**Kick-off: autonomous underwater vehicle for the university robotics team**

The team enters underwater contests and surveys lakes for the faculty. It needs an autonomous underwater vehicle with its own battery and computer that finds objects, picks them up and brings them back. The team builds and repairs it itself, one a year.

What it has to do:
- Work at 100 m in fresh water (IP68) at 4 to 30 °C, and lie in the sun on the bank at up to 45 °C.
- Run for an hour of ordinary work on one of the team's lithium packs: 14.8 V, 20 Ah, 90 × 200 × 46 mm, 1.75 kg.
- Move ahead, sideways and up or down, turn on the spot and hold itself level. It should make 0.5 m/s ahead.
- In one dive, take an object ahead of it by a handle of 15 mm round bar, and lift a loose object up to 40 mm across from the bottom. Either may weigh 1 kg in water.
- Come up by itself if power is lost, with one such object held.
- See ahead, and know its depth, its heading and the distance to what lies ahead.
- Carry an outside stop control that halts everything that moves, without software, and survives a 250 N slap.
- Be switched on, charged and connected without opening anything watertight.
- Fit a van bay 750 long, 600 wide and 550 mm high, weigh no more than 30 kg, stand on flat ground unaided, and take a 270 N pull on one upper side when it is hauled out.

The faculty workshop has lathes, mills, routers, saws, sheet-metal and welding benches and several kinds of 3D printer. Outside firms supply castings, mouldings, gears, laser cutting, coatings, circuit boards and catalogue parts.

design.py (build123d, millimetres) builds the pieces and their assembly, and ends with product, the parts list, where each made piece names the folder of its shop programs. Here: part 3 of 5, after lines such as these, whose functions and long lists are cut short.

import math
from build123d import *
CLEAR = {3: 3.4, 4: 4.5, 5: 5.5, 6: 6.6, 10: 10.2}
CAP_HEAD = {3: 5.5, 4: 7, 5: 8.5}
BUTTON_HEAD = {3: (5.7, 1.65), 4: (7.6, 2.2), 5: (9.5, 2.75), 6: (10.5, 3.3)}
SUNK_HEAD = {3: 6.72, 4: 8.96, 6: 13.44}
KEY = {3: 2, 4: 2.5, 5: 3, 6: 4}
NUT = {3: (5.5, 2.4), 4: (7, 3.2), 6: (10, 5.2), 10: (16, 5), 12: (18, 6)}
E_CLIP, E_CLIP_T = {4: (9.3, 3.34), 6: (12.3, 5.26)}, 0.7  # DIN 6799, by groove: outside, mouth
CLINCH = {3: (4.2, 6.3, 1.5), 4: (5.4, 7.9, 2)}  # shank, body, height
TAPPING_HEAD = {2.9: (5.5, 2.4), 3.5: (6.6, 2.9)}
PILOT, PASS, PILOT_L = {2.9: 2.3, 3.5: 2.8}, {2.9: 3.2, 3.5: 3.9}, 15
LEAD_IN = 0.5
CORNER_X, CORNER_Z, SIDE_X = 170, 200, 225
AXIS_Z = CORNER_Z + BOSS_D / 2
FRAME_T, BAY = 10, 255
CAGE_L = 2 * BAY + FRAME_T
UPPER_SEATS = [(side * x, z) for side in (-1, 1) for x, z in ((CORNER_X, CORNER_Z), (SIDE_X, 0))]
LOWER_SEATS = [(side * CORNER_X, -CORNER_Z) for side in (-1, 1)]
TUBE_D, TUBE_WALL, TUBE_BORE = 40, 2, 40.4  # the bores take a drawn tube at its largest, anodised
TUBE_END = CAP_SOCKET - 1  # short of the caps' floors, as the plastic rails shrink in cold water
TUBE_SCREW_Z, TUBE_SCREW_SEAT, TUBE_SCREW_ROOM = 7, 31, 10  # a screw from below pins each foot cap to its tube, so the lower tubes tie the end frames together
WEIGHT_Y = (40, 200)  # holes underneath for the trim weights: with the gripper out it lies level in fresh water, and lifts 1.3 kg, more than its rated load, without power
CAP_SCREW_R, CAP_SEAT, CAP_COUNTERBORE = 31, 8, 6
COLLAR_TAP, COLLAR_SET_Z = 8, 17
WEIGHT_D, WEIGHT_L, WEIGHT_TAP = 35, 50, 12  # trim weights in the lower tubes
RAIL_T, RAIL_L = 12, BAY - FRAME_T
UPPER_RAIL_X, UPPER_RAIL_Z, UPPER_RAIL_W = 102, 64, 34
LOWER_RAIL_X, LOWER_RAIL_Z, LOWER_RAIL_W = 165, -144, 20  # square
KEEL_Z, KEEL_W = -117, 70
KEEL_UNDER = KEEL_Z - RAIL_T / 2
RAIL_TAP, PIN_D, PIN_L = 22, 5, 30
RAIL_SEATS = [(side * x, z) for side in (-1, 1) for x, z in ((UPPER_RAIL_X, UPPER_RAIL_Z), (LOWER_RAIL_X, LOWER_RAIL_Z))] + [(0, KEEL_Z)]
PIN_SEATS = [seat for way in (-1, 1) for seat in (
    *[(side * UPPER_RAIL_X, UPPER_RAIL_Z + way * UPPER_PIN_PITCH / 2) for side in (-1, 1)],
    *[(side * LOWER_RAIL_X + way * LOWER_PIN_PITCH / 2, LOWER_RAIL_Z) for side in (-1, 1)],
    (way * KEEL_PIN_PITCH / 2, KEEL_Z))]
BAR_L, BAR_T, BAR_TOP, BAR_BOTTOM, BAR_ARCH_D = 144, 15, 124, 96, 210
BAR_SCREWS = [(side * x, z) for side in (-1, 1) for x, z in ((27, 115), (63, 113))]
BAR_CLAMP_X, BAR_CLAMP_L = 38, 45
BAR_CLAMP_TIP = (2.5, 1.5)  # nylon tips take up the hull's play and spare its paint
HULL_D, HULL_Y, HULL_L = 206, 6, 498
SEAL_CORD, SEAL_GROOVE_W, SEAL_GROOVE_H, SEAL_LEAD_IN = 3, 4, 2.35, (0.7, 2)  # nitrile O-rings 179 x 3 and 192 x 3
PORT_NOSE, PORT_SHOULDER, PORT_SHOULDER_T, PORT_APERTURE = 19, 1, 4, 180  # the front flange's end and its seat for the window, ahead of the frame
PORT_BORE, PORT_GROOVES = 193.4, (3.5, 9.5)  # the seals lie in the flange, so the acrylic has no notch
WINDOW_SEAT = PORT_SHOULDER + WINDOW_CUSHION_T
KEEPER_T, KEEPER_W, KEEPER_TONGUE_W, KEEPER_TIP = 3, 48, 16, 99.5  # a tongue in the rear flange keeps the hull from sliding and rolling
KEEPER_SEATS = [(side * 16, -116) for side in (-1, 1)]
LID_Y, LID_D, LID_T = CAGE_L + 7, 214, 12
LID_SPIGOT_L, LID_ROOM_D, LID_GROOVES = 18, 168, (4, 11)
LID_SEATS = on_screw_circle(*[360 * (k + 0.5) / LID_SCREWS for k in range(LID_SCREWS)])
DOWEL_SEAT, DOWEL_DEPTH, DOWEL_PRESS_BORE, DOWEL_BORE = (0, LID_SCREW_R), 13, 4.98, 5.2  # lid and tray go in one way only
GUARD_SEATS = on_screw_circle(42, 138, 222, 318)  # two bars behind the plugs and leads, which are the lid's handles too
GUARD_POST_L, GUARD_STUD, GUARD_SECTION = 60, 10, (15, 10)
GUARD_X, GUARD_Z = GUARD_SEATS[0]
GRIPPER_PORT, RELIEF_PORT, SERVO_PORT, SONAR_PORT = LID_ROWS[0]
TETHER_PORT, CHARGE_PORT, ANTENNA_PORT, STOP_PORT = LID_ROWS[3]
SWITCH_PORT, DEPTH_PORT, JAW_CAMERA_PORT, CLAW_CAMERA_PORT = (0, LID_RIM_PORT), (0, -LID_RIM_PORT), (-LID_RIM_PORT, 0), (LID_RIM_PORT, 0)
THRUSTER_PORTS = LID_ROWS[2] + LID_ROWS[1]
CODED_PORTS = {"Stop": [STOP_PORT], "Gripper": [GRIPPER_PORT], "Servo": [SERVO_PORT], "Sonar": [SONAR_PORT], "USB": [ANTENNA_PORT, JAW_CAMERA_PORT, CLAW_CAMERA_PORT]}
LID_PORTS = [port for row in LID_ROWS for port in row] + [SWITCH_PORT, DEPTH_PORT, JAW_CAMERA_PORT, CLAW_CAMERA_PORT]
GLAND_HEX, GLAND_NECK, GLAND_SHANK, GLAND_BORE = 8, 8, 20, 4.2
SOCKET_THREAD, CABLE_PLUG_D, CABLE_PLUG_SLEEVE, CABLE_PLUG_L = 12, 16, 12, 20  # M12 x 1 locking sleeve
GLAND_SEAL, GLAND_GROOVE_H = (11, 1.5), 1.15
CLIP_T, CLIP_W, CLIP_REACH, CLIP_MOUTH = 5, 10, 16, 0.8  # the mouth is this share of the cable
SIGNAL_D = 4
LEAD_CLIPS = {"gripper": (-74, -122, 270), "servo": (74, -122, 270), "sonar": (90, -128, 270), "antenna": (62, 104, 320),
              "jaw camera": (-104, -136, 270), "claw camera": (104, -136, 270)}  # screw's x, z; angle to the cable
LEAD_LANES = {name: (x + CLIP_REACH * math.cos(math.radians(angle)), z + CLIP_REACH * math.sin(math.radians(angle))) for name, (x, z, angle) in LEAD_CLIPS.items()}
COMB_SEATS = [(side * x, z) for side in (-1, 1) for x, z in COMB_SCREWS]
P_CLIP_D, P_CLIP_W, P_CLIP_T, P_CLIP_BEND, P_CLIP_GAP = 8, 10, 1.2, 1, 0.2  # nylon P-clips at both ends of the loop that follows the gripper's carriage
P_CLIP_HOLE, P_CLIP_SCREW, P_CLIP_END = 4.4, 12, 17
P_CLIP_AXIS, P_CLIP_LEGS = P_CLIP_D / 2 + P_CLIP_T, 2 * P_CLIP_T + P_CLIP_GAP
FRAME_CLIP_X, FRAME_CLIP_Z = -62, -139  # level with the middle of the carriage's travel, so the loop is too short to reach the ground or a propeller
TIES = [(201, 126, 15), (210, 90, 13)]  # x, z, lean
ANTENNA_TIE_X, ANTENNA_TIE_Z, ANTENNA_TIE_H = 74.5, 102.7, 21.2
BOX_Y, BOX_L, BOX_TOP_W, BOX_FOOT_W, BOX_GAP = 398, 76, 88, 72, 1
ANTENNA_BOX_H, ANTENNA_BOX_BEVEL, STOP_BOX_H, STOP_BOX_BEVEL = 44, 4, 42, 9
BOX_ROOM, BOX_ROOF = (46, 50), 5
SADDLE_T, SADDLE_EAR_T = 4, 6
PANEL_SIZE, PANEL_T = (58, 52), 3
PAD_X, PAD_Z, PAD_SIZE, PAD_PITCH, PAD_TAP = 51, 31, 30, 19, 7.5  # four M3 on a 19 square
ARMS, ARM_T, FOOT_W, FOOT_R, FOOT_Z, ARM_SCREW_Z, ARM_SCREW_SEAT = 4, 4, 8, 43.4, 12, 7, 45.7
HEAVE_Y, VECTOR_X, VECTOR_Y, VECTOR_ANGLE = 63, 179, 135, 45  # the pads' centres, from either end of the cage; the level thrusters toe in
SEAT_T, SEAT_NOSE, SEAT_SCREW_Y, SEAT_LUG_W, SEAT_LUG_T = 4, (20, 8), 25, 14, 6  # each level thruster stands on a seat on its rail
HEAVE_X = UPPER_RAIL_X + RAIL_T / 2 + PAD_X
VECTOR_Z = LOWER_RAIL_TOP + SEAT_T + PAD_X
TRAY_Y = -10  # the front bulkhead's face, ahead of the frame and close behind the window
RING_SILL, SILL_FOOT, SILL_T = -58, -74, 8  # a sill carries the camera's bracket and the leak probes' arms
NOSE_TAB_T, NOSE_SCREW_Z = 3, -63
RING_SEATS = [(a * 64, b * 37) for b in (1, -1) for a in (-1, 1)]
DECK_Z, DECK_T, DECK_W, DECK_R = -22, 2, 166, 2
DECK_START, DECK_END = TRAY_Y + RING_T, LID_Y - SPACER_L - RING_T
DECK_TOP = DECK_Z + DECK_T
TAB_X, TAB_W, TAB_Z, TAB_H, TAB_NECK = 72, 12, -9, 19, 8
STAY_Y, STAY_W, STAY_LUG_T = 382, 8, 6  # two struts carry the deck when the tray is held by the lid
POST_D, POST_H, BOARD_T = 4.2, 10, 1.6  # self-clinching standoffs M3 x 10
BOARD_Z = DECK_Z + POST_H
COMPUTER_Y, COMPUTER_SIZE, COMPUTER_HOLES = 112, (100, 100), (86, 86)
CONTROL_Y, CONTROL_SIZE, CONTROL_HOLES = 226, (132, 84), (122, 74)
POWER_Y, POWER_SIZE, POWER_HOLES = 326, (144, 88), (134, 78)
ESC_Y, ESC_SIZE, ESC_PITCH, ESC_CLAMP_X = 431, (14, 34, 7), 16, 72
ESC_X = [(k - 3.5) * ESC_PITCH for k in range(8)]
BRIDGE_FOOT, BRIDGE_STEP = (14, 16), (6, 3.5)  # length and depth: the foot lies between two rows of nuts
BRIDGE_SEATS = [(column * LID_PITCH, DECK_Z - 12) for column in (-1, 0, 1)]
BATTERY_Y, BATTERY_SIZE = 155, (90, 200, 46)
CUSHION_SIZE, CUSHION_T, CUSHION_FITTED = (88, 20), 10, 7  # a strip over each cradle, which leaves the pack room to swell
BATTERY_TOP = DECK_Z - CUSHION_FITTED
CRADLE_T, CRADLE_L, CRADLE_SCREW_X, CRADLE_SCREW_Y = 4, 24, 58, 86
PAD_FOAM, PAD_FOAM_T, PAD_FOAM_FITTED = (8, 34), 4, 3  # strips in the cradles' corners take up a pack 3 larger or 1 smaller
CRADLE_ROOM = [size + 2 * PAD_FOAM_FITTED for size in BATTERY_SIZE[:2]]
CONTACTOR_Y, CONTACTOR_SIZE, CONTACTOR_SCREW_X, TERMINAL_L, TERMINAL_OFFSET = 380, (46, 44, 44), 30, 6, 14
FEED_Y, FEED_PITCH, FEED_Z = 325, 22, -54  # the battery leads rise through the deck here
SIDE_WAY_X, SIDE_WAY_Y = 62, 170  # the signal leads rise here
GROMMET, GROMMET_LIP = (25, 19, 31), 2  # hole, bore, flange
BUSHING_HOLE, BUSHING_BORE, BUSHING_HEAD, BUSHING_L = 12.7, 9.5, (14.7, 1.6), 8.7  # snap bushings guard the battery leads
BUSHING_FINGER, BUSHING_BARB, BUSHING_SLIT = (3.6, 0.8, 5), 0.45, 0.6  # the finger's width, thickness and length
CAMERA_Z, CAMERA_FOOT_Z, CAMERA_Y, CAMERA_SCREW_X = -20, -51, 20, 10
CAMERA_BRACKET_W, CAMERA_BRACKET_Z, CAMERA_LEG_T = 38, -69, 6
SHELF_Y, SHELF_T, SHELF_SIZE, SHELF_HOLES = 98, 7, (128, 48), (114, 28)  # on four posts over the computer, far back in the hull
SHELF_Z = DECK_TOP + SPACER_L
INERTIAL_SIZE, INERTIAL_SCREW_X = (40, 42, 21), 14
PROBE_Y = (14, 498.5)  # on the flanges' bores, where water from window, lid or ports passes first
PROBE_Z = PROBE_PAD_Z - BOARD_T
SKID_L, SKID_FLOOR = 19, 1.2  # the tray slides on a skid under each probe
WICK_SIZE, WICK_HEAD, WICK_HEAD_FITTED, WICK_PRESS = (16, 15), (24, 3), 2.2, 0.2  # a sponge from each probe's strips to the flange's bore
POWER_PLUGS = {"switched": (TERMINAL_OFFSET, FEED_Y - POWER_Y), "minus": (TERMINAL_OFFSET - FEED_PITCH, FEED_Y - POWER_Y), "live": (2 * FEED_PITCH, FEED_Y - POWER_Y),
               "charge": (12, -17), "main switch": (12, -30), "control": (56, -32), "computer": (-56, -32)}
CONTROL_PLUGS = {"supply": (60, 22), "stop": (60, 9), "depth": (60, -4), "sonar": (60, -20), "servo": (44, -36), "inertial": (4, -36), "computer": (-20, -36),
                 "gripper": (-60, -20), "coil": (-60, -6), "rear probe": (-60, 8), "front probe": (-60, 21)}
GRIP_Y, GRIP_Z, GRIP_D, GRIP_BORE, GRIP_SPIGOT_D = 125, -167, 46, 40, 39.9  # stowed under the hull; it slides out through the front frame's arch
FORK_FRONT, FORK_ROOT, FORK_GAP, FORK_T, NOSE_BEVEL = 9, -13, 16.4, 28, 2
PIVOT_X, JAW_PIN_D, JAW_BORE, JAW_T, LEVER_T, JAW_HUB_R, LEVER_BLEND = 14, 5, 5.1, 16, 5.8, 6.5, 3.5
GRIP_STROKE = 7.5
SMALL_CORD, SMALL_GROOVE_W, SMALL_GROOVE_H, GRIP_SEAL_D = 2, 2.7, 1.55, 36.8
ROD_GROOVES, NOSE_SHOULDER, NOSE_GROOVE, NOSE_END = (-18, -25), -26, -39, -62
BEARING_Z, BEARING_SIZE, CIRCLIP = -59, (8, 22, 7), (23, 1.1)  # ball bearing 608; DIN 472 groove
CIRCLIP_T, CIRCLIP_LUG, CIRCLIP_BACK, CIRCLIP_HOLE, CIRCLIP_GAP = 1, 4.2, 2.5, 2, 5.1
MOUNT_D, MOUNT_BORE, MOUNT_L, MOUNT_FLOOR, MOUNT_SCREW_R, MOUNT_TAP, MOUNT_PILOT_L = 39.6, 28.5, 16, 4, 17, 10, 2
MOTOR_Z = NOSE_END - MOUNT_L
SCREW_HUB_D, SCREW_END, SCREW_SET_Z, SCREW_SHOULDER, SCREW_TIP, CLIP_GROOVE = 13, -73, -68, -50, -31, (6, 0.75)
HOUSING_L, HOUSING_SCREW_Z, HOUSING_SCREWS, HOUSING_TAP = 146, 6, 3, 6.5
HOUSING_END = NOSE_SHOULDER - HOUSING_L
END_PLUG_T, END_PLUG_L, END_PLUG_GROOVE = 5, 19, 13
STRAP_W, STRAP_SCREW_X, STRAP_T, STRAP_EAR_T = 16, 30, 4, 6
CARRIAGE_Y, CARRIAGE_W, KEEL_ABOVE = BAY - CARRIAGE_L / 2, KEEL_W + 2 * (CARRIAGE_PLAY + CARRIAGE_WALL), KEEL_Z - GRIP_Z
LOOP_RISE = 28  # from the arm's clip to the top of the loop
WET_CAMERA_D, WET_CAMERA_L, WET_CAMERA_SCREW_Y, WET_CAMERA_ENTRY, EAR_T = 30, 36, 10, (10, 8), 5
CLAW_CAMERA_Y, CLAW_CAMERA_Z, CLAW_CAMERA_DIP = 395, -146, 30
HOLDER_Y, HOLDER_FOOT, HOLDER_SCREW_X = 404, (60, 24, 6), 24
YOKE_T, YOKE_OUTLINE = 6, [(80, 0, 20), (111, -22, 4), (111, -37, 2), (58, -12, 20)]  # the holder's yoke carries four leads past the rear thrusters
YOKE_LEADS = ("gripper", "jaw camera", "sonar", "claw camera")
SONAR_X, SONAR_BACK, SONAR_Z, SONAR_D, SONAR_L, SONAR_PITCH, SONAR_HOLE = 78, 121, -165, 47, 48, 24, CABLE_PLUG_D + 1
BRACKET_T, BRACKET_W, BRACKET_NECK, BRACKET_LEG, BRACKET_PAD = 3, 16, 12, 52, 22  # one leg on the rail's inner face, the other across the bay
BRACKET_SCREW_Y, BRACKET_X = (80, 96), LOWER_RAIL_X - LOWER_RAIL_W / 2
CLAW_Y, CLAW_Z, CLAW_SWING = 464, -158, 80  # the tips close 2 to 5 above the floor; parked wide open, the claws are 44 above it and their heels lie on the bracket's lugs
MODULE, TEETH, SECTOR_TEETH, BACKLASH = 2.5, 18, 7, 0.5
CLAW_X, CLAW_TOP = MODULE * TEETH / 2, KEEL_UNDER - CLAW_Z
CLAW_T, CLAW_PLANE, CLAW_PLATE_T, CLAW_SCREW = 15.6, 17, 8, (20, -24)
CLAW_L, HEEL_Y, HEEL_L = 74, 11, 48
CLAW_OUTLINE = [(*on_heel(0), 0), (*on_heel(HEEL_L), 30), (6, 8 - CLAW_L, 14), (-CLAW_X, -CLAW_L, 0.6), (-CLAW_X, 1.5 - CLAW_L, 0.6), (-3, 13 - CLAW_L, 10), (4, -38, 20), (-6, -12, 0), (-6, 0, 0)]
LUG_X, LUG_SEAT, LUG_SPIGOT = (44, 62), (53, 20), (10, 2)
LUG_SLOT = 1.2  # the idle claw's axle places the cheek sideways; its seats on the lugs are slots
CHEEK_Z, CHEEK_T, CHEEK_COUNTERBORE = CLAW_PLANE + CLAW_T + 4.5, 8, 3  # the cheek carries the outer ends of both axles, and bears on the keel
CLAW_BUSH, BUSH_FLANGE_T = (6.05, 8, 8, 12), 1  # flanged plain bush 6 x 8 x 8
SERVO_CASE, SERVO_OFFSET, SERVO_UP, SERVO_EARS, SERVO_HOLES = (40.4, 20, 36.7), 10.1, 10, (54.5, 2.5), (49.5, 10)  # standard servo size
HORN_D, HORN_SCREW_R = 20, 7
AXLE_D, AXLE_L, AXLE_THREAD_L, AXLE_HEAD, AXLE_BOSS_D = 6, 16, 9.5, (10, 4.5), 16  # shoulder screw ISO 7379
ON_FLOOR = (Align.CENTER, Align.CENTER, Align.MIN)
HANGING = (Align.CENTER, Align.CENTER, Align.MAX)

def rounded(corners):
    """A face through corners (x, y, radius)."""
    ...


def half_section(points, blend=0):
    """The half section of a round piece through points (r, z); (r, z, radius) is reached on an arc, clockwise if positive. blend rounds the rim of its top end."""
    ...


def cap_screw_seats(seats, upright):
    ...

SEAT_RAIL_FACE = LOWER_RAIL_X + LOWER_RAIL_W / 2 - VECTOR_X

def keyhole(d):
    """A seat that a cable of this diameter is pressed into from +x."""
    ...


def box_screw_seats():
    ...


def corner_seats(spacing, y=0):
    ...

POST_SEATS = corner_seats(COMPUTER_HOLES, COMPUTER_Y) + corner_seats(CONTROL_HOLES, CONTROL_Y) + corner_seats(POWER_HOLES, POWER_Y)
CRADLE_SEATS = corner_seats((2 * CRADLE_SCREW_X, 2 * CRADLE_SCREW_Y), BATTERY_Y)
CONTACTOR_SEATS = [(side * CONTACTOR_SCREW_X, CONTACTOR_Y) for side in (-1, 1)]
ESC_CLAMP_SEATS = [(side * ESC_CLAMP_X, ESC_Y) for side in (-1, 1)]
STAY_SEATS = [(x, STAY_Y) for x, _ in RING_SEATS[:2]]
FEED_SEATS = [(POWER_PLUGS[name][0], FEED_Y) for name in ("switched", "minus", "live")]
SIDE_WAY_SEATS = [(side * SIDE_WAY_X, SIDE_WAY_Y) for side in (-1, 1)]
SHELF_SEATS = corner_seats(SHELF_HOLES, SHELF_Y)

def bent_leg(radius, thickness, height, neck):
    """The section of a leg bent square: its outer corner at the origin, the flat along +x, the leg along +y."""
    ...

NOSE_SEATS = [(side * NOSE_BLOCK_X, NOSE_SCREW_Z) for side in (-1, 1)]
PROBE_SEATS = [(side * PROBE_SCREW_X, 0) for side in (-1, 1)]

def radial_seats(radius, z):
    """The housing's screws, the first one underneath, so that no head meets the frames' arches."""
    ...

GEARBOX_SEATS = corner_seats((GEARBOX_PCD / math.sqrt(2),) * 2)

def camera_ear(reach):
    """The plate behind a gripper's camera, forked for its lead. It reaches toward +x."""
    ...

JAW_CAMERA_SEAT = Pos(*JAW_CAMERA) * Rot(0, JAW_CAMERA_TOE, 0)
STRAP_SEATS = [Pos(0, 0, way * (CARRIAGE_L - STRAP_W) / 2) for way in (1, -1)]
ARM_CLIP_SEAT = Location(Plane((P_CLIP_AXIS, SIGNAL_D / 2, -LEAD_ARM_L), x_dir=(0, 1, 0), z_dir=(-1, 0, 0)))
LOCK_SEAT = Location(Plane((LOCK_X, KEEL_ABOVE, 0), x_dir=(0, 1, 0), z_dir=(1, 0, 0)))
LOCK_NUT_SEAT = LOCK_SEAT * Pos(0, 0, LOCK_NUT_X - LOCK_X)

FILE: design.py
# Sonar

def bracket_face():
    """The part of the sonar's bracket that stays flat, in the front frame's directions."""
    neck, top, foot = BRACKET_X - BRACKET_NECK, LOWER_RAIL_Z + BRACKET_W / 2, SONAR_Z - BRACKET_PAD
    with BuildSketch() as face:
        add(rounded([(SONAR_X - BRACKET_PAD, top, 8), (SONAR_X - BRACKET_PAD, foot, 8), (SONAR_X + BRACKET_PAD, foot, 12), (neck, top - BRACKET_W, 0), (neck, top, 0)]))
        with Locations((SONAR_X, SONAR_Z)):
            Circle(SONAR_HOLE / 2, mode=Mode.SUBTRACT)
            with GridLocations(SONAR_PITCH, SONAR_PITCH, 2, 2):
                Circle(CLEAR[3] / 2, mode=Mode.SUBTRACT)
    return face.sketch


def make_sonar_bracket():
    """The sonar's back is z = 0."""
    with BuildPart() as bracket:
        extrude(bracket_face(), BRACKET_T, dir=(0, 0, -1))
        extrude(Plane((BRACKET_X, LOWER_RAIL_Z, -BRACKET_T), x_dir=(-1, 0, 0), z_dir=(0, 1, 0)) * bent_leg(BRACKET_T, BRACKET_T, BRACKET_LEG, BRACKET_NECK), BRACKET_W / 2, both=True)
        with Locations(*[Plane((BRACKET_X, LOWER_RAIL_Z, SONAR_BACK - y), z_dir=(1, 0, 0)) for y in BRACKET_SCREW_Y]):
            Hole(CLEAR[4] / 2, BRACKET_T)
    return bracket.part


def make_sonar():
    with BuildPart() as sonar:
        Cylinder(SONAR_D / 2, SONAR_L, align=ON_FLOOR)
        fillet(sonar.edges().sort_by(Axis.Z)[-1], 5)
        Cylinder(5, 8, align=HANGING)  # potted cable entry
        with GridLocations(SONAR_PITCH, SONAR_PITCH, 2, 2):
            Cylinder(3 / 2, 7, align=ON_FLOOR, mode=Mode.SUBTRACT)
    return sonar.part


# Rear gripper

SERVO_SEATS = [(x - CLAW_X - SERVO_OFFSET, y) for x, y in corner_seats(SERVO_HOLES)]
LUG_SEATS = [(side * LUG_SEAT[0], LUG_SEAT[1]) for side in (-1, 1)]


def make_claw_bracket():
    top, half, foot = CLAW_TOP, CLAW_X + SERVO_OFFSET + SERVO_EARS[0] / 2 + 4, CLAW_X + 12
    with BuildPart() as bracket:
        extrude(rounded([(-half, -15, 5), (foot, -15, 10), (half, HEEL_Y - 2, 5), (half, top, 3), (-half, top, 3)]), CLAW_PLATE_T, dir=(0, 0, -1))
        with Locations((0, top, 0)):
            Box(2 * foot, 6, 10 - CLAW_SCREW[1], align=(Align.CENTER, Align.MAX, Align.MAX))
        for side in (-1, 1):  # lugs for the claws' heels
            extrude(rounded([(side * LUG_X[0], HEEL_Y, 2), (side * LUG_X[1], HEEL_Y, 2), (side * LUG_X[1], top, 2), (side * (foot - 3), top, 0)]), CHEEK_Z, dir=(0, 0, 1))
        with Locations(*[(x, y, CHEEK_Z) for x, y in LUG_SEATS]):
            Cylinder(LUG_SPIGOT[0] / 2, LUG_SPIGOT[1] - 0.3, align=ON_FLOOR)
        with Locations(*[(x, y, CHEEK_Z + LUG_SPIGOT[1]) for x, y in LUG_SEATS]):
            Hole(PILOT[3.5] / 2, PILOT_L)
        with Locations((CLAW_X, 0)):
            Cylinder(AXLE_BOSS_D / 2, CLAW_PLANE, align=ON_FLOOR)
        with Locations((CLAW_X, 0, CLAW_PLANE)):
            Hole(AXLE_D / 2, AXLE_THREAD_L + 2)
        with Locations((-CLAW_X - SERVO_OFFSET, SERVO_CASE[1] / 2 + 0.25)):  # open below: the servo slides in with its lead on
            Box(SERVO_CASE[0] + 0.5, 2 * SERVO_CASE[1], 2 * CLAW_PLATE_T, align=(Align.CENTER, Align.MAX, Align.CENTER), mode=Mode.SUBTRACT)
        with Locations(*SERVO_SEATS):
            Hole(PILOT[3.5] / 2)
        with Locations(*[Plane((side * CLAW_SCREW[0], top, CLAW_SCREW[1]), z_dir=(0, 1, 0)) for side in (-1, 1)]):
            Hole(CLEAR[4] / 2, 6)
    return bracket.part


def make_claw_cheek():
    """Its inner face is z = 0."""
    half = [(CLAW_X + 8, -13, 10), (LUG_X[1], HEEL_Y, 5), (LUG_X[1], CLAW_TOP, 2)]
    with BuildPart() as cheek:
        extrude(rounded(half + [(-x, y, radius) for x, y, radius in half[::-1]]), CHEEK_T, dir=(0, 0, 1))
        with Locations((CLAW_X, 0)):  # round the head of the idle claw's axle
            Cylinder(AXLE_BOSS_D / 2, CHEEK_Z - CLAW_PLANE - AXLE_L - 0.5, align=HANGING)
            Hole(AXLE_HEAD[0] / 2 + 0.1)
        chamfer(cheek.faces().sort_by(Axis.Z)[0].inner_wires()[0].edges(), LEAD_IN)
        with Locations((-CLAW_X, 0, CHEEK_T)):
            CounterSinkHole(CLAW_BUSH[1] / 2, CLAW_BUSH[1] / 2 + LEAD_IN, counter_sink_angle=90)
        for z, width, depth in ((0, LUG_SPIGOT[0] + 0.2, LUG_SPIGOT[1]), (0, PASS[3.5], CHEEK_T), (CHEEK_T, TAPPING_HEAD[3.5][0] + 0.8, -CHEEK_COUNTERBORE)):
            with BuildSketch(Plane.XY.offset(z)):
                with Locations(*LUG_SEATS):
                    SlotCenterToCenter(LUG_SLOT, width)
            extrude(amount=depth, mode=Mode.SUBTRACT)
    return cheek.part


CLAW_CAMERA_WAY = (0, math.cos(math.radians(CLAW_CAMERA_DIP)), -math.sin(math.radians(CLAW_CAMERA_DIP)))
CLAW_CAMERA_SEAT = Location(Plane((0, CLAW_CAMERA_Y - HOLDER_Y, CLAW_CAMERA_Z - KEEL_UNDER), x_dir=(0, -CLAW_CAMERA_WAY[2], CLAW_CAMERA_WAY[1]), z_dir=CLAW_CAMERA_WAY))


def make_camera_holder():
    """Lies under the keel, whose underside is z = 0."""
    with BuildPart() as holder:
        with BuildSketch():
            RectangleRounded(*HOLDER_FOOT[:2], 4)
            with GridLocations(2 * HOLDER_SCREW_X, 0, 2, 1):
                Circle(CLEAR[4] / 2, mode=Mode.SUBTRACT)
        extrude(amount=-HOLDER_FOOT[2])
        add(CLAW_CAMERA_SEAT * camera_ear(22))
        with BuildSketch(Plane.XZ.offset(-HOLDER_FOOT[1] / 2)):
            add(rounded(YOKE_OUTLINE + [(-x, z, radius) for x, z, radius in YOKE_OUTLINE[::-1]]))
            with Locations(*[Pos(x, z - KEEL_UNDER) * Rot(0, 0, 270) for x, z in map(LEAD_LANES.get, YOKE_LEADS)]):
                add(keyhole(SIGNAL_D), mode=Mode.SUBTRACT)
        extrude(amount=YOKE_T)
    return holder.part


def tooth_face():
    pressure = math.radians(20)
    base, root = CLAW_X * math.cos(pressure), CLAW_X - 1.25 * MODULE
    involute = lambda angle: math.tan(angle) - angle
    half = lambda r: (math.pi * MODULE / 2 - BACKLASH / 2) / (2 * CLAW_X) + involute(pressure) - involute(math.acos(base / r))
    flank = [(r * math.cos(half(r)), r * math.sin(half(r))) for r in (base, CLAW_X, CLAW_X + MODULE)]
    other = [(x, -y) for x, y in flank]
    with BuildSketch() as face:
        with BuildLine():
            ThreePointArc(*flank)
            Line(flank[-1], other[-1])
            ThreePointArc(*other[::-1])
            Polyline(other[0], (root - 1, other[0][1]), (root - 1, flank[0][1]), flank[0])
        make_face()
    return face.sketch


def claw(phase, holes):
    """About its pivot, shut, with its teeth toward -x; holes are (x, y, diameter)."""
    with BuildPart() as jaw:
        with BuildSketch():
            Circle(CLAW_X - 1.25 * MODULE)
            add(rounded(CLAW_OUTLINE))
            with PolarLocations(0, SECTOR_TEETH, 180 - CLAW_SWING - phase * 360 / TEETH, SECTOR_TEETH * 360 / TEETH):
                add(tooth_face())
            for x, y, diameter in holes:
                with Locations((x, y)):
                    Circle(diameter / 2, mode=Mode.SUBTRACT)
        extrude(amount=CLAW_T)
    return jaw.part


def make_driven_claw():
    return claw(1, [(0, 0, AXLE_D)] + [(0, way * HORN_SCREW_R, CLEAR[3]) for way in (-1, 1)])


def make_idle_claw():
    return claw(0.5, [(0, 0, AXLE_D + 0.3)])


def make_servo():
    """The ears' underside is z = 0, the output the z axis."""
    with BuildPart() as servo:
        with Locations((-SERVO_OFFSET, 0, SERVO_UP)):
            Box(*SERVO_CASE, align=HANGING)
        fillet(servo.edges().filter_by(Axis.Z), 1)
        with BuildSketch():
            with Locations((-SERVO_OFFSET, 0)):
                RectangleRounded(SERVO_EARS[0], SERVO_CASE[1], 1.6)
                with GridLocations(*SERVO_HOLES, 2, 2):
                    Circle(2.1, mode=Mode.SUBTRACT)
        extrude(amount=SERVO_EARS[1])
        with Locations((0, 0, SERVO_UP)):
            Cylinder(6.5, 1.6, align=ON_FLOOR)
            Hole(3.03, 10)
            Cylinder(3.03, 1.6, align=ON_FLOOR, mode=Mode.SUBTRACT)
    return servo.part


def make_servo_horn():
    with BuildPart() as horn:
        with Locations((0, 0, CLAW_PLANE)):
            Cylinder(HORN_D / 2, 5, align=HANGING)
            Cylinder(3, CLAW_PLANE, align=HANGING)
            with PolarLocations(HORN_SCREW_R, 2, 90):
                Hole(3 / 2, 5)
    return horn.part


def make_claw_bush():
    bore, outside, length, flange = CLAW_BUSH
    with BuildPart() as bush:
        Cylinder(flange / 2, BUSH_FLANGE_T, align=ON_FLOOR)
        Cylinder(outside / 2, length - BUSH_FLANGE_T, align=HANGING)
        Hole(bore / 2)
    return bush.part

def make_claw_axle():
    """The shoulder stands on z = 0."""
    with BuildPart() as axle:
        Cylinder(5 / 2, AXLE_THREAD_L, align=HANGING)
        Cylinder(AXLE_D / 2, AXLE_L, align=ON_FLOOR)
        with Locations((0, 0, AXLE_L)):
            Cylinder(AXLE_HEAD[0] / 2, AXLE_HEAD[1], align=ON_FLOOR)
        extrude(socket_face(3, AXLE_L + AXLE_HEAD[1]), -2.5, mode=Mode.SUBTRACT)
    return axle.part


# Standard parts

def socket_face(across_flats, z):
    with BuildSketch(Plane.XY.offset(z)) as face:
        RegularPolygon(across_flats / 2, 6, major_radius=False)
    return face.sketch


def screw(head, d, length):
    """A socket screw from the points of its head, which run from the shank to the top."""
    tip = 0.12 * d
    with BuildPart() as part:
        revolve(half_section([(0, -length), (d / 2 - tip, -length), (d / 2, tip - length), *head, (0, head[-1][1])]), Axis.Z)
        extrude(socket_face(KEY[d], head[-1][1]), -0.4 * d, mode=Mode.SUBTRACT)
    return part.part


def make_cap_screw(d, length):
    head = CAP_HEAD[d] / 2
    return screw([(d / 2, 0), (head, 0), (head, 0.9 * d), (head - 0.1 * d, d)], d, length)


def make_button_screw(d, length):
    head, height = BUTTON_HEAD[d]
    return screw([(d / 2, 0), (head / 2, 0), (head / 2, 0.15 * height), (0.42 * d, height, -0.8 * d)], d, length)


def make_sunk_screw(d, length):
    return screw([(d / 2, (d - SUNK_HEAD[d]) / 2), (SUNK_HEAD[d] / 2, 0)], d, length)


def make_hex_bolt(d, length):
    with BuildPart() as bolt:
        Cylinder(d / 2, length, align=HANGING)
        chamfer(bolt.edges().sort_by(Axis.Z)[0], 0.12 * d)
        extrude(socket_face(NUT[d][0], 0), 0.7 * d)
    return bolt.part


def make_thrust_screw():
    with BuildPart() as screw:
        add(make_hex_bolt(4, BAR_CLAMP_L))
        with Locations((0, 0, -BAR_CLAMP_L)):
            Cylinder(BAR_CLAMP_TIP[0] / 2, BAR_CLAMP_TIP[1], align=HANGING)
    return screw.part


def make_set_screw(d, length):
    with BuildPart() as part:
        Cylinder(d / 2, length, align=HANGING)
        chamfer(part.edges().sort_by(Axis.Z)[0], 0.12 * d)
        extrude(socket_face(d / 2, 0), -0.5 * d, mode=Mode.SUBTRACT)
    return part.part


def make_tapping_screw(d, length):
    head, height = TAPPING_HEAD[d]
    with BuildPart() as part:
        revolve(half_section([(0, -length), (0.1 * d, -length), (d / 2, 0.8 * d - length), (d / 2, 0), (head / 2, 0), (head / 2, 0.55 * height), (0.33 * head, height), (0, height)]), Axis.Z)
        with Locations((0, 0, height)):
            with PolarLocations(0, 2, 0, 180):
                Box(d, 0.2 * d, height / 2, align=HANGING, mode=Mode.SUBTRACT)
    return part.part


def make_nut(d):
    across_flats, height = NUT[d]
    with BuildPart() as nut:
        extrude(socket_face(across_flats, 0), height)
        Hole(d / 2)
    return nut.part


def make_pin(d, length):
    with BuildPart() as pin:
        Cylinder(d / 2, length, align=ON_FLOOR)
        chamfer(pin.edges().filter_by(GeomType.CIRCLE), d / 10)
    return pin.part


def make_ring(outside, bore, height):
    """An insert, standoff, spacer or bearing ring; it stands on z = 0, or hangs from it if height is negative."""
    with BuildPart() as ring:
        with BuildSketch():
            Circle(outside / 2)
            Circle(bore / 2, mode=Mode.SUBTRACT)
        extrude(amount=height)
    return ring.part


def make_clinch_nut(d):
    shank, body, height = CLINCH[d]
    with BuildPart() as nut:
        Cylinder(body / 2, height, align=ON_FLOOR)
        Cylinder(shank / 2, 0.9, align=HANGING)
        Hole(d / 2)
    return nut.part


def make_standoff(d, length, stud):
    with BuildPart() as spacer:
        extrude(socket_face(NUT[d][0], 0), length)
        Cylinder(d / 2, stud, align=HANGING)
        with Locations((0, 0, length)):
            Hole(d / 2, 2.5 * d)
    return spacer.part


def make_o_ring(bore, cord):
    with BuildPart() as ring:
        Torus((bore + cord) / 2, cord / 2)
    return ring.part


def make_grommet(hole, bore, flange):
    """For the deck, whose top is z = 0."""
    with BuildPart() as grommet:
        with Locations((0, 0, GROMMET_LIP / 2), (0, 0, -DECK_T - GROMMET_LIP / 2)):
            Cylinder(flange / 2, GROMMET_LIP)
        fillet(grommet.edges(), 0.4 * GROMMET_LIP)
        Cylinder(hole / 2, DECK_T, align=HANGING)
        Hole(bore / 2)
        fillet(grommet.edges().filter_by(GeomType.CIRCLE).filter_by(lambda edge: abs(edge.radius - bore / 2) < 0.01), 0.2 * GROMMET_LIP)
    return grommet.part


def make_snap_bushing():
    """For the deck, whose top is z = 0; two fingers spring out under it."""
    (width, thickness, length), body, tip = BUSHING_FINGER, BUSHING_HOLE / 2 - 0.05, -DECK_T - 0.1
    barb, root = BUSHING_HOLE / 2 + BUSHING_BARB, tip - length
    with BuildPart() as fingers:
        revolve(half_section([(body - thickness, root), (body, root), (barb, tip), (barb - thickness, tip)]), Axis.Z)
        Box(2 * BUSHING_HOLE, width, BUSHING_L, align=HANGING, mode=Mode.INTERSECT)
    with BuildPart() as bushing:
        Cylinder(body, BUSHING_L, align=HANGING)
        chamfer(bushing.edges().sort_by(Axis.Z)[0], LEAD_IN)
        Cylinder(BUSHING_HEAD[0] / 2, BUSHING_HEAD[1], align=ON_FLOOR)
        Hole(BUSHING_BORE / 2)
        Box(2 * BUSHING_HOLE, width + 2 * BUSHING_SLIT, -root, align=HANGING, mode=Mode.SUBTRACT)
        add(fingers.part)
    return bushing.part


def make_circlip():
    """DIN 472, sprung into its groove."""
    outer = CIRCLIP[0] / 2
    reach, across = outer - CIRCLIP_LUG + CIRCLIP_HOLE, CIRCLIP_GAP / 2 + CIRCLIP_HOLE
    turn = math.asin(across / reach)
    with BuildPart() as ring:
        with BuildSketch() as flat:
            Circle(outer + CIRCLIP_BACK)
            with Locations((0, -0.2 * CIRCLIP_BACK)):
                Circle(outer - 0.8 * CIRCLIP_BACK, mode=Mode.SUBTRACT)
            with Locations(Rot(0, 0, math.degrees(turn))):
                with Locations((-CIRCLIP_GAP / 4, -outer)):
                    Rectangle(2 * CIRCLIP_HOLE + CIRCLIP_GAP / 2, 2 * CIRCLIP_LUG)
            mirror(about=Plane.YZ)
            Circle(outer, mode=Mode.INTERSECT)
            Rectangle(CIRCLIP_GAP, 2 * outer, align=(Align.CENTER, Align.MAX), mode=Mode.SUBTRACT)
            fillet(flat.vertices(), 0.2 * CIRCLIP_BACK)
            with Locations(*[(side * across, -reach * math.cos(turn)) for side in (-1, 1)]):
                Circle(CIRCLIP_HOLE / 2, mode=Mode.SUBTRACT)
        extrude(amount=CIRCLIP_T)
    return ring.part


def make_e_clip(groove):
    outside, mouth = E_CLIP[groove]
    with BuildPart() as clip:
        with BuildSketch():
            Circle(outside / 2)
            Circle(groove / 2, mode=Mode.SUBTRACT)
            Rectangle(outside, mouth, align=(Align.MIN, Align.CENTER), mode=Mode.SUBTRACT)
        extrude(amount=E_CLIP_T)
    return clip.part


# Where each copy stands

RIGHT, LEFT, AFT, FORE, UP, DOWN = (1, 0, 0), (-1, 0, 0), (0, 1, 0), (0, -1, 0), (0, 0, 1), (0, 0, -1)
SIDES = (-1, 1)
FLIP = Rot(0, 180, 0)


def at(x, y, z, way=UP, across=None):
    """A place from the hull's axis, with the piece's z along way; lying pieces keep their y upward."""
    across = across or {AFT: LEFT, RIGHT: AFT, LEFT: FORE}.get(way, RIGHT)
    return Location(Plane((x, y, AXIS_Z + z), x_dir=across, z_dir=way))


def facing(x, y, z, way):
    return Location(Plane((x, y, z), z_dir=way))


def within(places, *inner):
    return [place * spot for place in places for spot in inner]


def level_thruster(side, y, inboard):
    flow = (side * math.sin(math.radians(VECTOR_ANGLE)), inboard * math.cos(math.radians(VECTOR_ANGLE)), 0)
    return at(side * VECTOR_X, y, VECTOR_Z, flow, DOWN) * Pos(0, 0, -PAD_Z)


CORNERS = [("left rear", -1, -1), ("left front", -1, 1), ("right front", 1, 1), ("right rear", 1, -1)]  # side, and the way along y to the middle frame
station = lambda y, inboard: y if inboard > 0 else CAGE_L - y
THRUSTER_NAMES = [f"{corner} {kind}" for kind in ("heave", "level") for corner, _, _ in CORNERS]
THRUSTERS = [at(side * HEAVE_X, station(HEAVE_Y, inboard), UPPER_RAIL_Z - PAD_Z, UP, (-side, 0, 0)) for _, side, inboard in CORNERS]
THRUSTERS += [level_thruster(side, station(VECTOR_Y, inboard), inboard) for _, side, inboard in CORNERS]
MOTORS = [place * Rot(0, 0, turn) for place, turn in zip(THRUSTERS, [-90 * side for _, side, _ in CORNERS] + [180] * 4)]  # the cables leave aft or upward
SEATS = [at(side * VECTOR_X, station(VECTOR_Y, inboard), VECTOR_Z - PAD_X, UP, (side, 0, 0)) for _, side, inboard in CORNERS]
ENDS = ((0, FORE), (CAGE_L, AFT))
BOXES = [at(side * CORNER_X, BOX_Y, CORNER_Z) for side in SIDES]
LID = at(0, LID_Y, 0, AFT)
GRIP = at(0, GRIP_Y, GRIP_Z, FORE)
CLAW = at(0, CLAW_Y, CLAW_Z, AFT)
HORN = CLAW * Pos(-CLAW_X, 0) * Rot(0, 0, -CLAW_SWING)
AXLES = [CLAW * Pos(CLAW_X, 0, CLAW_PLANE), HORN * Pos(0, 0, CLAW_PLANE + CLAW_T)]
CARRIAGE = at(0, CARRIAGE_Y, GRIP_Z, FORE)
STRAPS = within([CARRIAGE], *STRAP_SEATS)
LOOP_CLIPS = [CARRIAGE * ARM_CLIP_SEAT, at(FRAME_CLIP_X, BAY + FRAME_T, FRAME_CLIP_Z, AFT, UP)]
FOOT_CAPS = [at(x, y, z, way, UP) for y, way in ENDS for x, z in LOWER_SEATS]
END_PLUG = GRIP * Pos(0, 0, HOUSING_END) * FLIP
BATTERY_END = BATTERY_Y + BATTERY_SIZE[1] / 2
on_lid = lambda ports, y=LID_Y + LID_T, way=AFT: [at(x, y, z, way) for x, z in ports]
on_deck = lambda seats, z, way=UP: [at(x, y, z, way) for x, y in seats]
COLLARS = [at(x, y, z, FORE) for y in (BAY, 2 * BAY) for x, z in UPPER_SEATS]
SLEEVES = [at(x, FRAME_T, z, AFT) for x, z in UPPER_SEATS]
WEIGHT_Z = -CORNER_Z - (TUBE_D - 2 * TUBE_WALL - WEIGHT_D) / 2
BAR_Y = BAY + FRAME_T + BAR_T / 2
CLAMP_TIP_Z = math.sqrt((HULL_D / 2) ** 2 - (BAR_CLAMP_X - BAR_CLAMP_TIP[0] / 2) ** 2) + BAR_CLAMP_TIP[1]
PAD_SEATS = [(a, PAD_Z + b) for a, b in corner_seats((PAD_PITCH, PAD_PITCH))]
COMB_Y = (BAY + FRAME_T, CAGE_L)
FRAME_CLIPS = dict(zip(COMB_Y, ([LEAD_CLIPS["sonar"]], LEAD_CLIPS.values())))
JAW_PINS = [at(side * PIVOT_X, GRIP_Y, GRIP_Z + FORK_T / 2) for side in SIDES]
PROBES = [at(0, y, PROBE_Z) for y in PROBE_Y]
CRADLES = [at(0, BATTERY_Y - CRADLE_ROOM[1] / 2, DECK_Z), at(0, BATTERY_Y + CRADLE_ROOM[1] / 2, DECK_Z, UP, LEFT)]
PAD_FOAM_Z = -CUSHION_FITTED - BATTERY_SIZE[2] / 2
HOLDER = at(0, HOLDER_Y, KEEL_UNDER)
WET_CAMERAS = [CARRIAGE * JAW_CAMERA_SEAT, HOLDER * CLAW_CAMERA_SEAT]
PLUG_Y, GUARD_Y = LID_Y + LID_T + GLAND_HEX, LID_Y + LID_T + GUARD_POST_L
KNOB = at(SWITCH_PORT[0], PLUG_Y + GLAND_NECK, SWITCH_PORT[1], AFT)

PLACES = {
    "Front frame": [at(0, FRAME_T, 0, FORE)],
    "Middle frame": [at(0, BAY + FRAME_T, 0, FORE)],
    "Rear frame": [at(0, 2 * BAY, 0, AFT)],
    "Tube": [at(x, -TUBE_END, z, AFT) for x, z in UPPER_SEATS + LOWER_SEATS],
    "Cap": [at(x, y, z, way) for y, way in ENDS for x, z in UPPER_SEATS],
    "Foot cap": FOOT_CAPS,
    "Tube screw": within(FOOT_CAPS, facing(-TUBE_SCREW_SEAT, 0, TUBE_SCREW_Z, LEFT)),
    "Collar": COLLARS,
    "Front sleeve": SLEEVES,
    "Middle sleeve": [at(x, BAY + FRAME_T, z, AFT) for x, z in UPPER_SEATS],
    "Cap screw": [at(x, y, z, way) * Pos(0, 0, CAP_SEAT) for y, way in ((BAY + FRAME_T, AFT), *ENDS) for x, z in cap_screw_seats(UPPER_SEATS, True)],
    "Foot cap screw": [at(x, y, z, way) * Pos(0, 0, CAP_SEAT) for y, way in ENDS for x, z in cap_screw_seats(LOWER_SEATS, False)],
    "Collar set screw": within(COLLARS + SLEEVES, facing(0, -TUBE_D / 2 - 10, COLLAR_SET_Z, FORE)),
    "Trim weight": [at(x, y, WEIGHT_Z, AFT) for y in WEIGHT_Y for x, _ in LOWER_SEATS],
    "Weight screw": [at(x, y, z - TUBE_D / 2, DOWN) for y in WEIGHT_Y for x, z in LOWER_SEATS],
    "Upper rail": [at(side * UPPER_RAIL_X, station(FRAME_T, inboard), UPPER_RAIL_Z, RIGHT, (0, inboard, 0)) for _, side, inboard in CORNERS],
    "Lower rail": [at(side * LOWER_RAIL_X, station(FRAME_T, inboard), LOWER_RAIL_Z, UP, (0, inboard, 0)) for _, side, inboard in CORNERS],
    "Front keel": [at(0, FRAME_T, KEEL_Z, UP, AFT)],
    "Rear keel": [at(0, 2 * BAY, KEEL_Z, UP, FORE)],
    "Rail screw": [at(x, y, z, way) for y, way in ENDS for x, z in RAIL_SEATS],
    "Rail pin": [at(x, BAY + (FRAME_T - PIN_L) / 2, z, AFT) for x, z in PIN_SEATS],
    "Clamp bar": [at(0, BAR_Y + BAR_T / 2, 0, FORE)],
    "Bar screw": [at(x, BAY, z, FORE) for x, z in BAR_SCREWS],
    "Hull clamp screw": [at(side * BAR_CLAMP_X, BAR_Y, CLAMP_TIP_Z + BAR_CLAMP_L) for side in SIDES],
    "Lock nut": [at(side * BAR_CLAMP_X, BAR_Y, BAR_TOP) for side in SIDES],
    "Cable comb": [place for y in COMB_Y for place in (at(0, y, 0, AFT), at(0, y + CLIP_T, 0, FORE))],
    "Lead clip": [at(x, y + CLIP_T, z, FORE) * Rot(0, 0, angle) for y, clips in FRAME_CLIPS.items() for x, z, angle in clips],
    "Clip screw": [at(x, y + CLIP_T, z, AFT) for y, clips in FRAME_CLIPS.items() for x, z, *_ in (*COMB_SEATS, *clips)],
    "Loop clip": LOOP_CLIPS,
    "Loop clip screw": within(LOOP_CLIPS, Pos(P_CLIP_SCREW, 0, P_CLIP_LEGS)),
    "Cable tie": [at(x, 2 * BAY, z) * Rot(0, -lean, 0) for x, z, lean in TIES],
    "Antenna tie": [at(ANTENNA_TIE_X, BAY + FRAME_T / 2, ANTENNA_TIE_Z, LEFT)],

    "Antenna box": BOXES[:1],
    "Stop box": BOXES[1:],
    "Box saddle": BOXES,
    "Box screw": within(BOXES, *[facing(x, y, -BOX_GAP / 2 - SADDLE_EAR_T, DOWN) for x, y in box_screw_seats()]),
    "Antenna": [BOXES[0] * Pos(0, 0, ANTENNA_BOX_H - BOX_ROOF)],
    "Stop panel": [BOXES[1] * Pos(0, 0, STOP_BOX_H - PANEL_T)],
    "Stop switch": [BOXES[1] * Pos(0, 0, STOP_BOX_H)],
    "Stop button": [BOXES[1] * Pos(0, 0, STOP_BOX_H)],

    "Duct": THRUSTERS,
    "Thruster motor": MOTORS,
    "Right propeller": MOTORS[::2],
    "Left propeller": MOTORS[1::2],
    "Arm screw": within(THRUSTERS, *[Rot(0, 0, k * 360 / ARMS) * facing(ARM_SCREW_SEAT, 0, ARM_SCREW_Z, RIGHT) for k in range(ARMS)]),
    "Pad screw": within(THRUSTERS[:4], *[facing(PAD_X + RAIL_T, y, z, RIGHT) for y, z in PAD_SEATS]),
    "Thruster seat": SEATS,
    "Level pad screw": within(THRUSTERS[4:], *[facing(PAD_X + SEAT_T, y, z, RIGHT) for y, z in PAD_SEATS]),
    "Seat screw": within(SEATS, *[facing(SEAT_RAIL_FACE + SEAT_LUG_T, side * SEAT_SCREW_Y, -SEAT_T - LOWER_RAIL_W / 2, RIGHT) for side in SIDES]),

    "Hull tube": [at(0, HULL_Y, 0, AFT)],
    "Front flange": [at(0, HULL_Y, 0, FORE)],
    "Rear flange": [at(0, HULL_Y + HULL_L, 0, AFT)],
    "Window": [at(0, -WINDOW_SEAT, 0, FORE)],
    "Port ring": [at(0, 0, 0, FORE)],
    "Window cushion": [at(0, -PORT_SHOULDER, 0, FORE)],
    "Window seal": [at(0, start + SEAL_GROOVE_W / 2 - PORT_NOSE, 0, FORE) for start in PORT_GROOVES],
    "Hull keeper": [at(0, CAGE_L, 0, AFT)],
    "Keeper screw": on_lid(KEEPER_SEATS, CAGE_L + KEEPER_T),
    "Lid dowel": on_lid([DOWEL_SEAT], LID_Y - DOWEL_DEPTH),
    "Bore seal": [at(0, LID_Y - start - SEAL_GROOVE_W / 2, 0, FORE) for start in LID_GROOVES],
    "Lid": [LID],
    "Lid screw": on_lid(LID_SEATS),
    "Guard post": on_lid(GUARD_SEATS),
    "Guard bar": on_lid([(0, side * GUARD_Z) for side in SIDES], GUARD_Y + GUARD_SECTION[1] / 2),
    "Guard screw": on_lid(GUARD_SEATS, GUARD_Y + GUARD_SECTION[1]),
    "Lid socket": on_lid(THRUSTER_PORTS),
    "Cable plug": on_lid(THRUSTER_PORTS, PLUG_Y),
    **{f"{kind} socket": on_lid(ports) for kind, ports in CODED_PORTS.items()},
    **{f"{kind} lead plug": on_lid(ports, PLUG_Y) for kind, ports in CODED_PORTS.items()},
    "Penetrator": [END_PLUG * Pos(0, 0, END_PLUG_T)],
    "Tether socket": on_lid([TETHER_PORT]),
    "Charge socket": on_lid([CHARGE_PORT]),
    "Main switch": on_lid([SWITCH_PORT]),
    "Main switch knob": [KNOB],
    "Depth sensor": on_lid([DEPTH_PORT]),
    "Relief valve": on_lid([RELIEF_PORT]),
    "Port seal": within(on_lid(LID_PORTS) + [END_PLUG * Pos(0, 0, END_PLUG_T)], Pos(0, 0, GLAND_GROOVE_H / 2) * FLIP),
    "Port nut": on_lid(LID_PORTS, LID_Y, FORE),

    "Tray spacer": on_lid(RING_SEATS, LID_Y, FORE),
    "Spacer screw": on_lid(RING_SEATS[2:], DECK_END, FORE),
    "Tray stay": [at(x, 0, 0) for x, _ in STAY_SEATS],
    "Stay screw": on_lid(RING_SEATS[:2], DECK_END - STAY_LUG_T, FORE),
    "Stay foot screw": on_deck(STAY_SEATS, DECK_TOP + STAY_LUG_T),
    "Front bulkhead": [at(0, TRAY_Y, 0, FORE)],
    "Nose skid": [at(0, TRAY_Y, 0, FORE)],
    "Nose skid screw": on_lid(NOSE_SEATS, DECK_START + NOSE_TAB_T),
    "Rear bulkhead": [at(0, DECK_END, 0, FORE)],
    "Deck": [at(0, 0, DECK_Z)],
    "Deck screw": [at(side * TAB_X, y, TAB_Z, way) for y, way in ((DECK_START + DECK_T, AFT), (DECK_END - DECK_T, FORE)) for side in SIDES],
    "Board standoff": on_deck(POST_SEATS, DECK_Z),
    "Board screw": on_deck(POST_SEATS, BOARD_Z + BOARD_T),
    "Clinch nut": on_deck(CRADLE_SEATS + CONTACTOR_SEATS, DECK_TOP) + on_deck(STAY_SEATS + SHELF_SEATS, DECK_Z, DOWN),
    "Snap bushing": on_deck(FEED_SEATS, DECK_TOP),
    "Grommet": on_deck(SIDE_WAY_SEATS, DECK_TOP),
    "Computer": [at(0, COMPUTER_Y, BOARD_Z)],
    "Control board": [at(0, CONTROL_Y, BOARD_Z)],
    "Power board": [at(0, POWER_Y, BOARD_Z)],
    "Speed controller": [at(x, ESC_Y, DECK_TOP) for x in ESC_X],
    "Controller clamp": [at(0, ESC_Y, DECK_TOP)],
    "Controller clamp screw": on_deck(ESC_CLAMP_SEATS, DECK_TOP + ESC_SIZE[2] + 5),
    "Heat bridge": [at(0, LID_Y, DECK_Z)],
    "Bridge screw": on_lid(BRIDGE_SEATS, LID_Y - BRIDGE_FOOT[0], FORE),
    "Battery cushion": [at(0, BATTERY_Y + way * (BATTERY_SIZE[1] - CUSHION_SIZE[1]) / 2, DECK_Z - CUSHION_T) for way in SIDES],
    "Battery": [at(0, BATTERY_Y, BATTERY_TOP)],
    "Battery plug": [at(0, BATTERY_END, FEED_Z)],
    "Battery cradle": CRADLES,
    "Battery pad": within(CRADLES, *[Location(Plane(seat, x_dir=across, z_dir=way)) for side in SIDES for seat, across, way in (
        ((side * (BATTERY_SIZE[0] - PAD_FOAM[0]) / 2, 0, PAD_FOAM_Z), RIGHT, AFT), ((side * CRADLE_ROOM[0] / 2, CRADLE_L / 2, PAD_FOAM_Z), AFT, (-side, 0, 0)))]),
    "Contactor": [at(0, CONTACTOR_Y, DECK_Z)],
    "Underdeck screw": on_deck(CRADLE_SEATS + CONTACTOR_SEATS, DECK_Z - CRADLE_T - 1, DOWN),
    "Camera bracket": [at(0, 0, 0)],
    "Camera": [at(0, CAMERA_Y, CAMERA_FOOT_Z)],
    "Camera bracket screw": [at(side * CAMERA_SCREW_X, DECK_START + SILL_T + CAMERA_LEG_T, CAMERA_BRACKET_Z, AFT) for side in SIDES],
    "Shelf post": on_deck(SHELF_SEATS, DECK_TOP),
    "Shelf": [at(0, SHELF_Y, SHELF_Z)],
    "Shelf screw": on_deck(SHELF_SEATS, SHELF_Z + SHELF_T),
    "Inertial unit": [at(0, SHELF_Y, SHELF_Z + SHELF_T)],
    "Sensor screw": [at(side * x, y, z, DOWN) for x, y, z in ((CAMERA_SCREW_X, CAMERA_Y, RING_SILL), (INERTIAL_SCREW_X, SHELF_Y, SHELF_Z)) for side in SIDES],
    "Leak probe": PROBES,
    "Probe skid": PROBES,
    "Wick": [at(0, y + WICK_SIZE[1] / 2, PROBE_Z, FORE) for y in PROBE_Y],
    "Probe screw": [at(x, y, PROBE_Z - SKID_FLOOR, DOWN) for y in PROBE_Y for x, _ in PROBE_SEATS],

    "Gripper nose": [GRIP],
    "Gripper housing": [GRIP * Pos(0, 0, HOUSING_END)],
    "Gripper plug": [END_PLUG],
    "Housing screw": within([GRIP], *radial_seats(GRIP_D / 2, NOSE_SHOULDER - HOUSING_SCREW_Z), *radial_seats(GRIP_D / 2, HOUSING_END + HOUSING_SCREW_Z)),
    "Housing seal": [GRIP * Pos(0, 0, NOSE_GROOVE - SMALL_GROOVE_W / 2), END_PLUG * Pos(0, 0, -END_PLUG_GROOVE - SMALL_GROOVE_W / 2)],
    "Rod seal": [GRIP * Pos(0, 0, start - SMALL_GROOVE_W / 2) for start in ROD_GROOVES],
    "Motor mount": [GRIP * Pos(0, 0, MOTOR_Z)],
    "Gearbox": [GRIP * Pos(0, 0, MOTOR_Z)],
    "Gear motor": [GRIP * Pos(0, 0, MOTOR_Z)],
    "Gear motor shaft": [GRIP * Pos(0, 0, MOTOR_Z)],
    "Gear motor screw": [GRIP * Pos(x, y, MOTOR_Z + MOUNT_FLOOR) for x, y in GEARBOX_SEATS],
    "Mount screw": [GRIP * facing(0, side * MOUNT_SCREW_R, MOTOR_Z, DOWN) for side in SIDES],
    "Lead screw": [GRIP],
    "Hub set screw": [GRIP * facing(SCREW_HUB_D / 2, 0, SCREW_SET_Z, RIGHT)],
    "Bearing inner ring": [GRIP * Pos(0, 0, BEARING_Z)],
    "Bearing outer ring": [GRIP * Pos(0, 0, BEARING_Z)],
    "Circlip": [GRIP * Pos(0, 0, BEARING_Z - CIRCLIP_T)],
    "E-clip": [GRIP * Pos(0, 0, BEARING_Z + BEARING_SIZE[2])],
    "Push rod": [GRIP * Pos(0, 0, -GRIP_STROKE / 2)],
    "Drive pin": [at(0, GRIP_Y + GRIP_STROKE / 2, GRIP_Z - JAW_T / 2)],
    "Jaw": [at(side * PIVOT_X, GRIP_Y, GRIP_Z + side * JAW_T / 2, (0, 0, -side), (side, 0, 0)) for side in SIDES],
    "Jaw pin": JAW_PINS,
    "Jaw pin clip": within(JAW_PINS, Pos(0, 0, -FORK_T - 0.2 - E_CLIP_T) * Rot(0, 0, 90)),
    "Gripper carriage": [CARRIAGE],
    "Slide lock": [CARRIAGE * LOCK_SEAT],
    "Slide lock pin": [CARRIAGE * LOCK_SEAT],
    "Slide lock nut": [CARRIAGE * LOCK_NUT_SEAT],
    "Gripper strap": STRAPS,
    "Strap screw": within(STRAPS, *[facing(side * STRAP_SCREW_X, -BOX_GAP / 2 - STRAP_EAR_T, 0, FORE) for side in SIDES]),
    "Gripper camera": WET_CAMERAS,
    "Gripper camera screw": within(WET_CAMERAS, *[facing(0, side * WET_CAMERA_SCREW_Y, -EAR_T, DOWN) for side in SIDES]),
    "Camera holder": [HOLDER],
    "Holder screw": within([HOLDER], *[facing(side * HOLDER_SCREW_X, 0, -HOLDER_FOOT[2], DOWN) for side in SIDES]),

    "Sonar bracket": [at(0, SONAR_BACK, 0, FORE)],
    "Sonar bracket screw": [at(BRACKET_X - BRACKET_T, y, LOWER_RAIL_Z, LEFT) for y in BRACKET_SCREW_Y],
    "Sonar": [at(SONAR_X, SONAR_BACK, SONAR_Z, FORE)],
    "Sonar screw": [at(SONAR_X + x, SONAR_BACK + BRACKET_T, SONAR_Z + z, AFT) for x, z in corner_seats((SONAR_PITCH, SONAR_PITCH))],

    "Claw bracket": [CLAW],
    "Claw bracket screw": [at(side * CLAW_SCREW[0], CLAW_Y + CLAW_SCREW[1], KEEL_UNDER - 6, DOWN) for side in SIDES],
    "Servo": [CLAW * Pos(-CLAW_X, 0)],
    "Servo horn": [HORN],
    "Servo screw": [CLAW * Pos(x, y, SERVO_EARS[1]) for x, y in SERVO_SEATS],
    "Driven claw": [HORN * Pos(0, 0, CLAW_PLANE + CLAW_T) * FLIP],
    "Horn screw": [HORN * Pos(0, side * HORN_SCREW_R, CLAW_PLANE + CLAW_T) for side in SIDES],
    "Idle claw": [CLAW * Pos(CLAW_X, 0, CLAW_PLANE + (AXLE_L - CLAW_T) / 2) * Rot(0, 0, CLAW_SWING)],

    "Axle insert": AXLES,
    "Claw axle": AXLES,
    "Claw cheek": [CLAW * Pos(0, 0, CHEEK_Z)],
    "Claw bush": [CLAW * Pos(-CLAW_X, 0, CHEEK_Z + CHEEK_T)],
    "Cheek screw": [CLAW * Pos(x, y, CHEEK_Z + CHEEK_T - CHEEK_COUNTERBORE) for x, y in LUG_SEATS],
}


def copies(piece, shape):
    return [place * shape for place in PLACES[piece]]


# Cables

def spot(place, x=0, y=0, z=0):
    """A point of a placed piece, from the hull's axis."""
    return tuple((place * Pos(x, y, z)).position - Vector(0, 0, AXIS_Z))


def cable(d, colour, *corners, body="frame"):
    """Straight runs between corners, with bends of a little over three diameters."""
    points = [Vector(x, y, AXIS_Z + z) for x, y, z in corners]
    ways = [(end - start).normalized() for start, end in zip(points, points[1:])]
    marks = [(points[0], ways[0])]
    for corner, before, after in zip(points[1:], ways, ways[1:]):
        reach = max(3.3 * d * math.tan(math.radians(before.get_angle(after)) / 2), 2 * d)
        marks += [(corner - before * reach, before), (corner + after * reach, after)]
    marks.append((points[-1], ways[-1]))
    marks = [mark for mark, last in zip(marks, [None] + marks) if not last or (mark[0] - last[0]).length > 1]
    return {"d": d, "finish": f"{colour} rubber", "through": [[body, [round(v, 2) for v in point], [round(v, 3) for v in way]] for point, way in marks]}


PLUG_END, SOCKET_END = PLUG_Y + CABLE_PLUG_L, LID_Y + LID_T - GLAND_SHANK
LOOP_Y = PLUG_END + 21  # where the outside cables turn toward the lid
INSIDE_Y = LID_Y - 24
PLUG_Z = BOARD_Z + BOARD_T
ESC_Z = DECK_TOP + ESC_SIZE[2] / 2
ESC_FRONT, ESC_BACK = ESC_Y - ESC_SIZE[1] / 2, ESC_Y + ESC_SIZE[1] / 2
COMPUTER_BACK, SOCKET_Z = COMPUTER_Y + COMPUTER_SIZE[1] / 2 - 1, PLUG_Z + 7


def through_lid(d, colour, outside, lane, port, inside, extra=0):
    """A lead that runs in its lane round the stern to a plug, and the tail of that plug's socket."""
    return [cable(d, colour, *outside, (lane[0], LOOP_Y + extra, lane[1]), (port[0], LOOP_Y + extra, port[1]), (port[0], PLUG_END, port[1])), tail(d, colour, port, *inside)]


def signal_lead(name, colour, outside, join_y, port, inside, extra=0):
    """It joins the lane of its clip at join_y."""
    x, z = LEAD_LANES[name]
    return through_lid(SIGNAL_D, colour, [*outside, (x, join_y, z)], (x, z), port, inside, extra)


def sliding_lead(name, tier, riding, turn_x, *aft):
    """From the carriage through the clip on its arm, in a free loop to the clip on the middle frame, and from turn_x aft to the yoke."""
    (x, y, z), fixed = [spot(clip, tier * SIGNAL_D / 2, P_CLIP_W / 2, P_CLIP_AXIS) for clip in LOOP_CLIPS]
    carried = cable(SIGNAL_D, "black", *riding, (x, y + LOOP_RISE, z), (x - 3.3 * SIGNAL_D, y + LOOP_RISE, z + tier), body="gripper slide")
    lead, inside = signal_lead(name, "black", [fixed, (turn_x, *fixed[1:])], HOLDER_Y - 8, *aft)
    return [{**lead, "through": carried["through"] + lead["through"]}, inside]


def down_to(plugs, centre, name, height):
    x, y = plugs[name]
    return [(x, centre + y, height), (x, centre + y, PLUG_Z)]


to_control = lambda name, height: down_to(CONTROL_PLUGS, CONTROL_Y, name, height)
to_power = lambda name, height: down_to(POWER_PLUGS, POWER_Y, name, height)
to_computer = lambda x, height, out=16: [(x, COMPUTER_BACK + out, height), (x, COMPUTER_BACK + out, SOCKET_Z), (x, COMPUTER_BACK, SOCKET_Z)]


def side_way(side, dx, dy, z, height):
    """Up through one of the deck's side grommets."""
    return [(side * SIDE_WAY_X + dx, SIDE_WAY_Y + dy, z), (side * SIDE_WAY_X + dx, SIDE_WAY_Y + dy, height)]


def tail(d, colour, port, *inside):
    """From a unit in the lid into the hull."""
    return cable(d, colour, (port[0], SOCKET_END, port[1]), (port[0], INSIDE_Y, port[1]), *inside)


def pair(colour, *corners):
    """Two single cores side by side."""
    return [cable(1.4, colour, *[(x + side * 1.2, y - side * 0.5, z) for x, y, z in corners]) for side in SIDES]
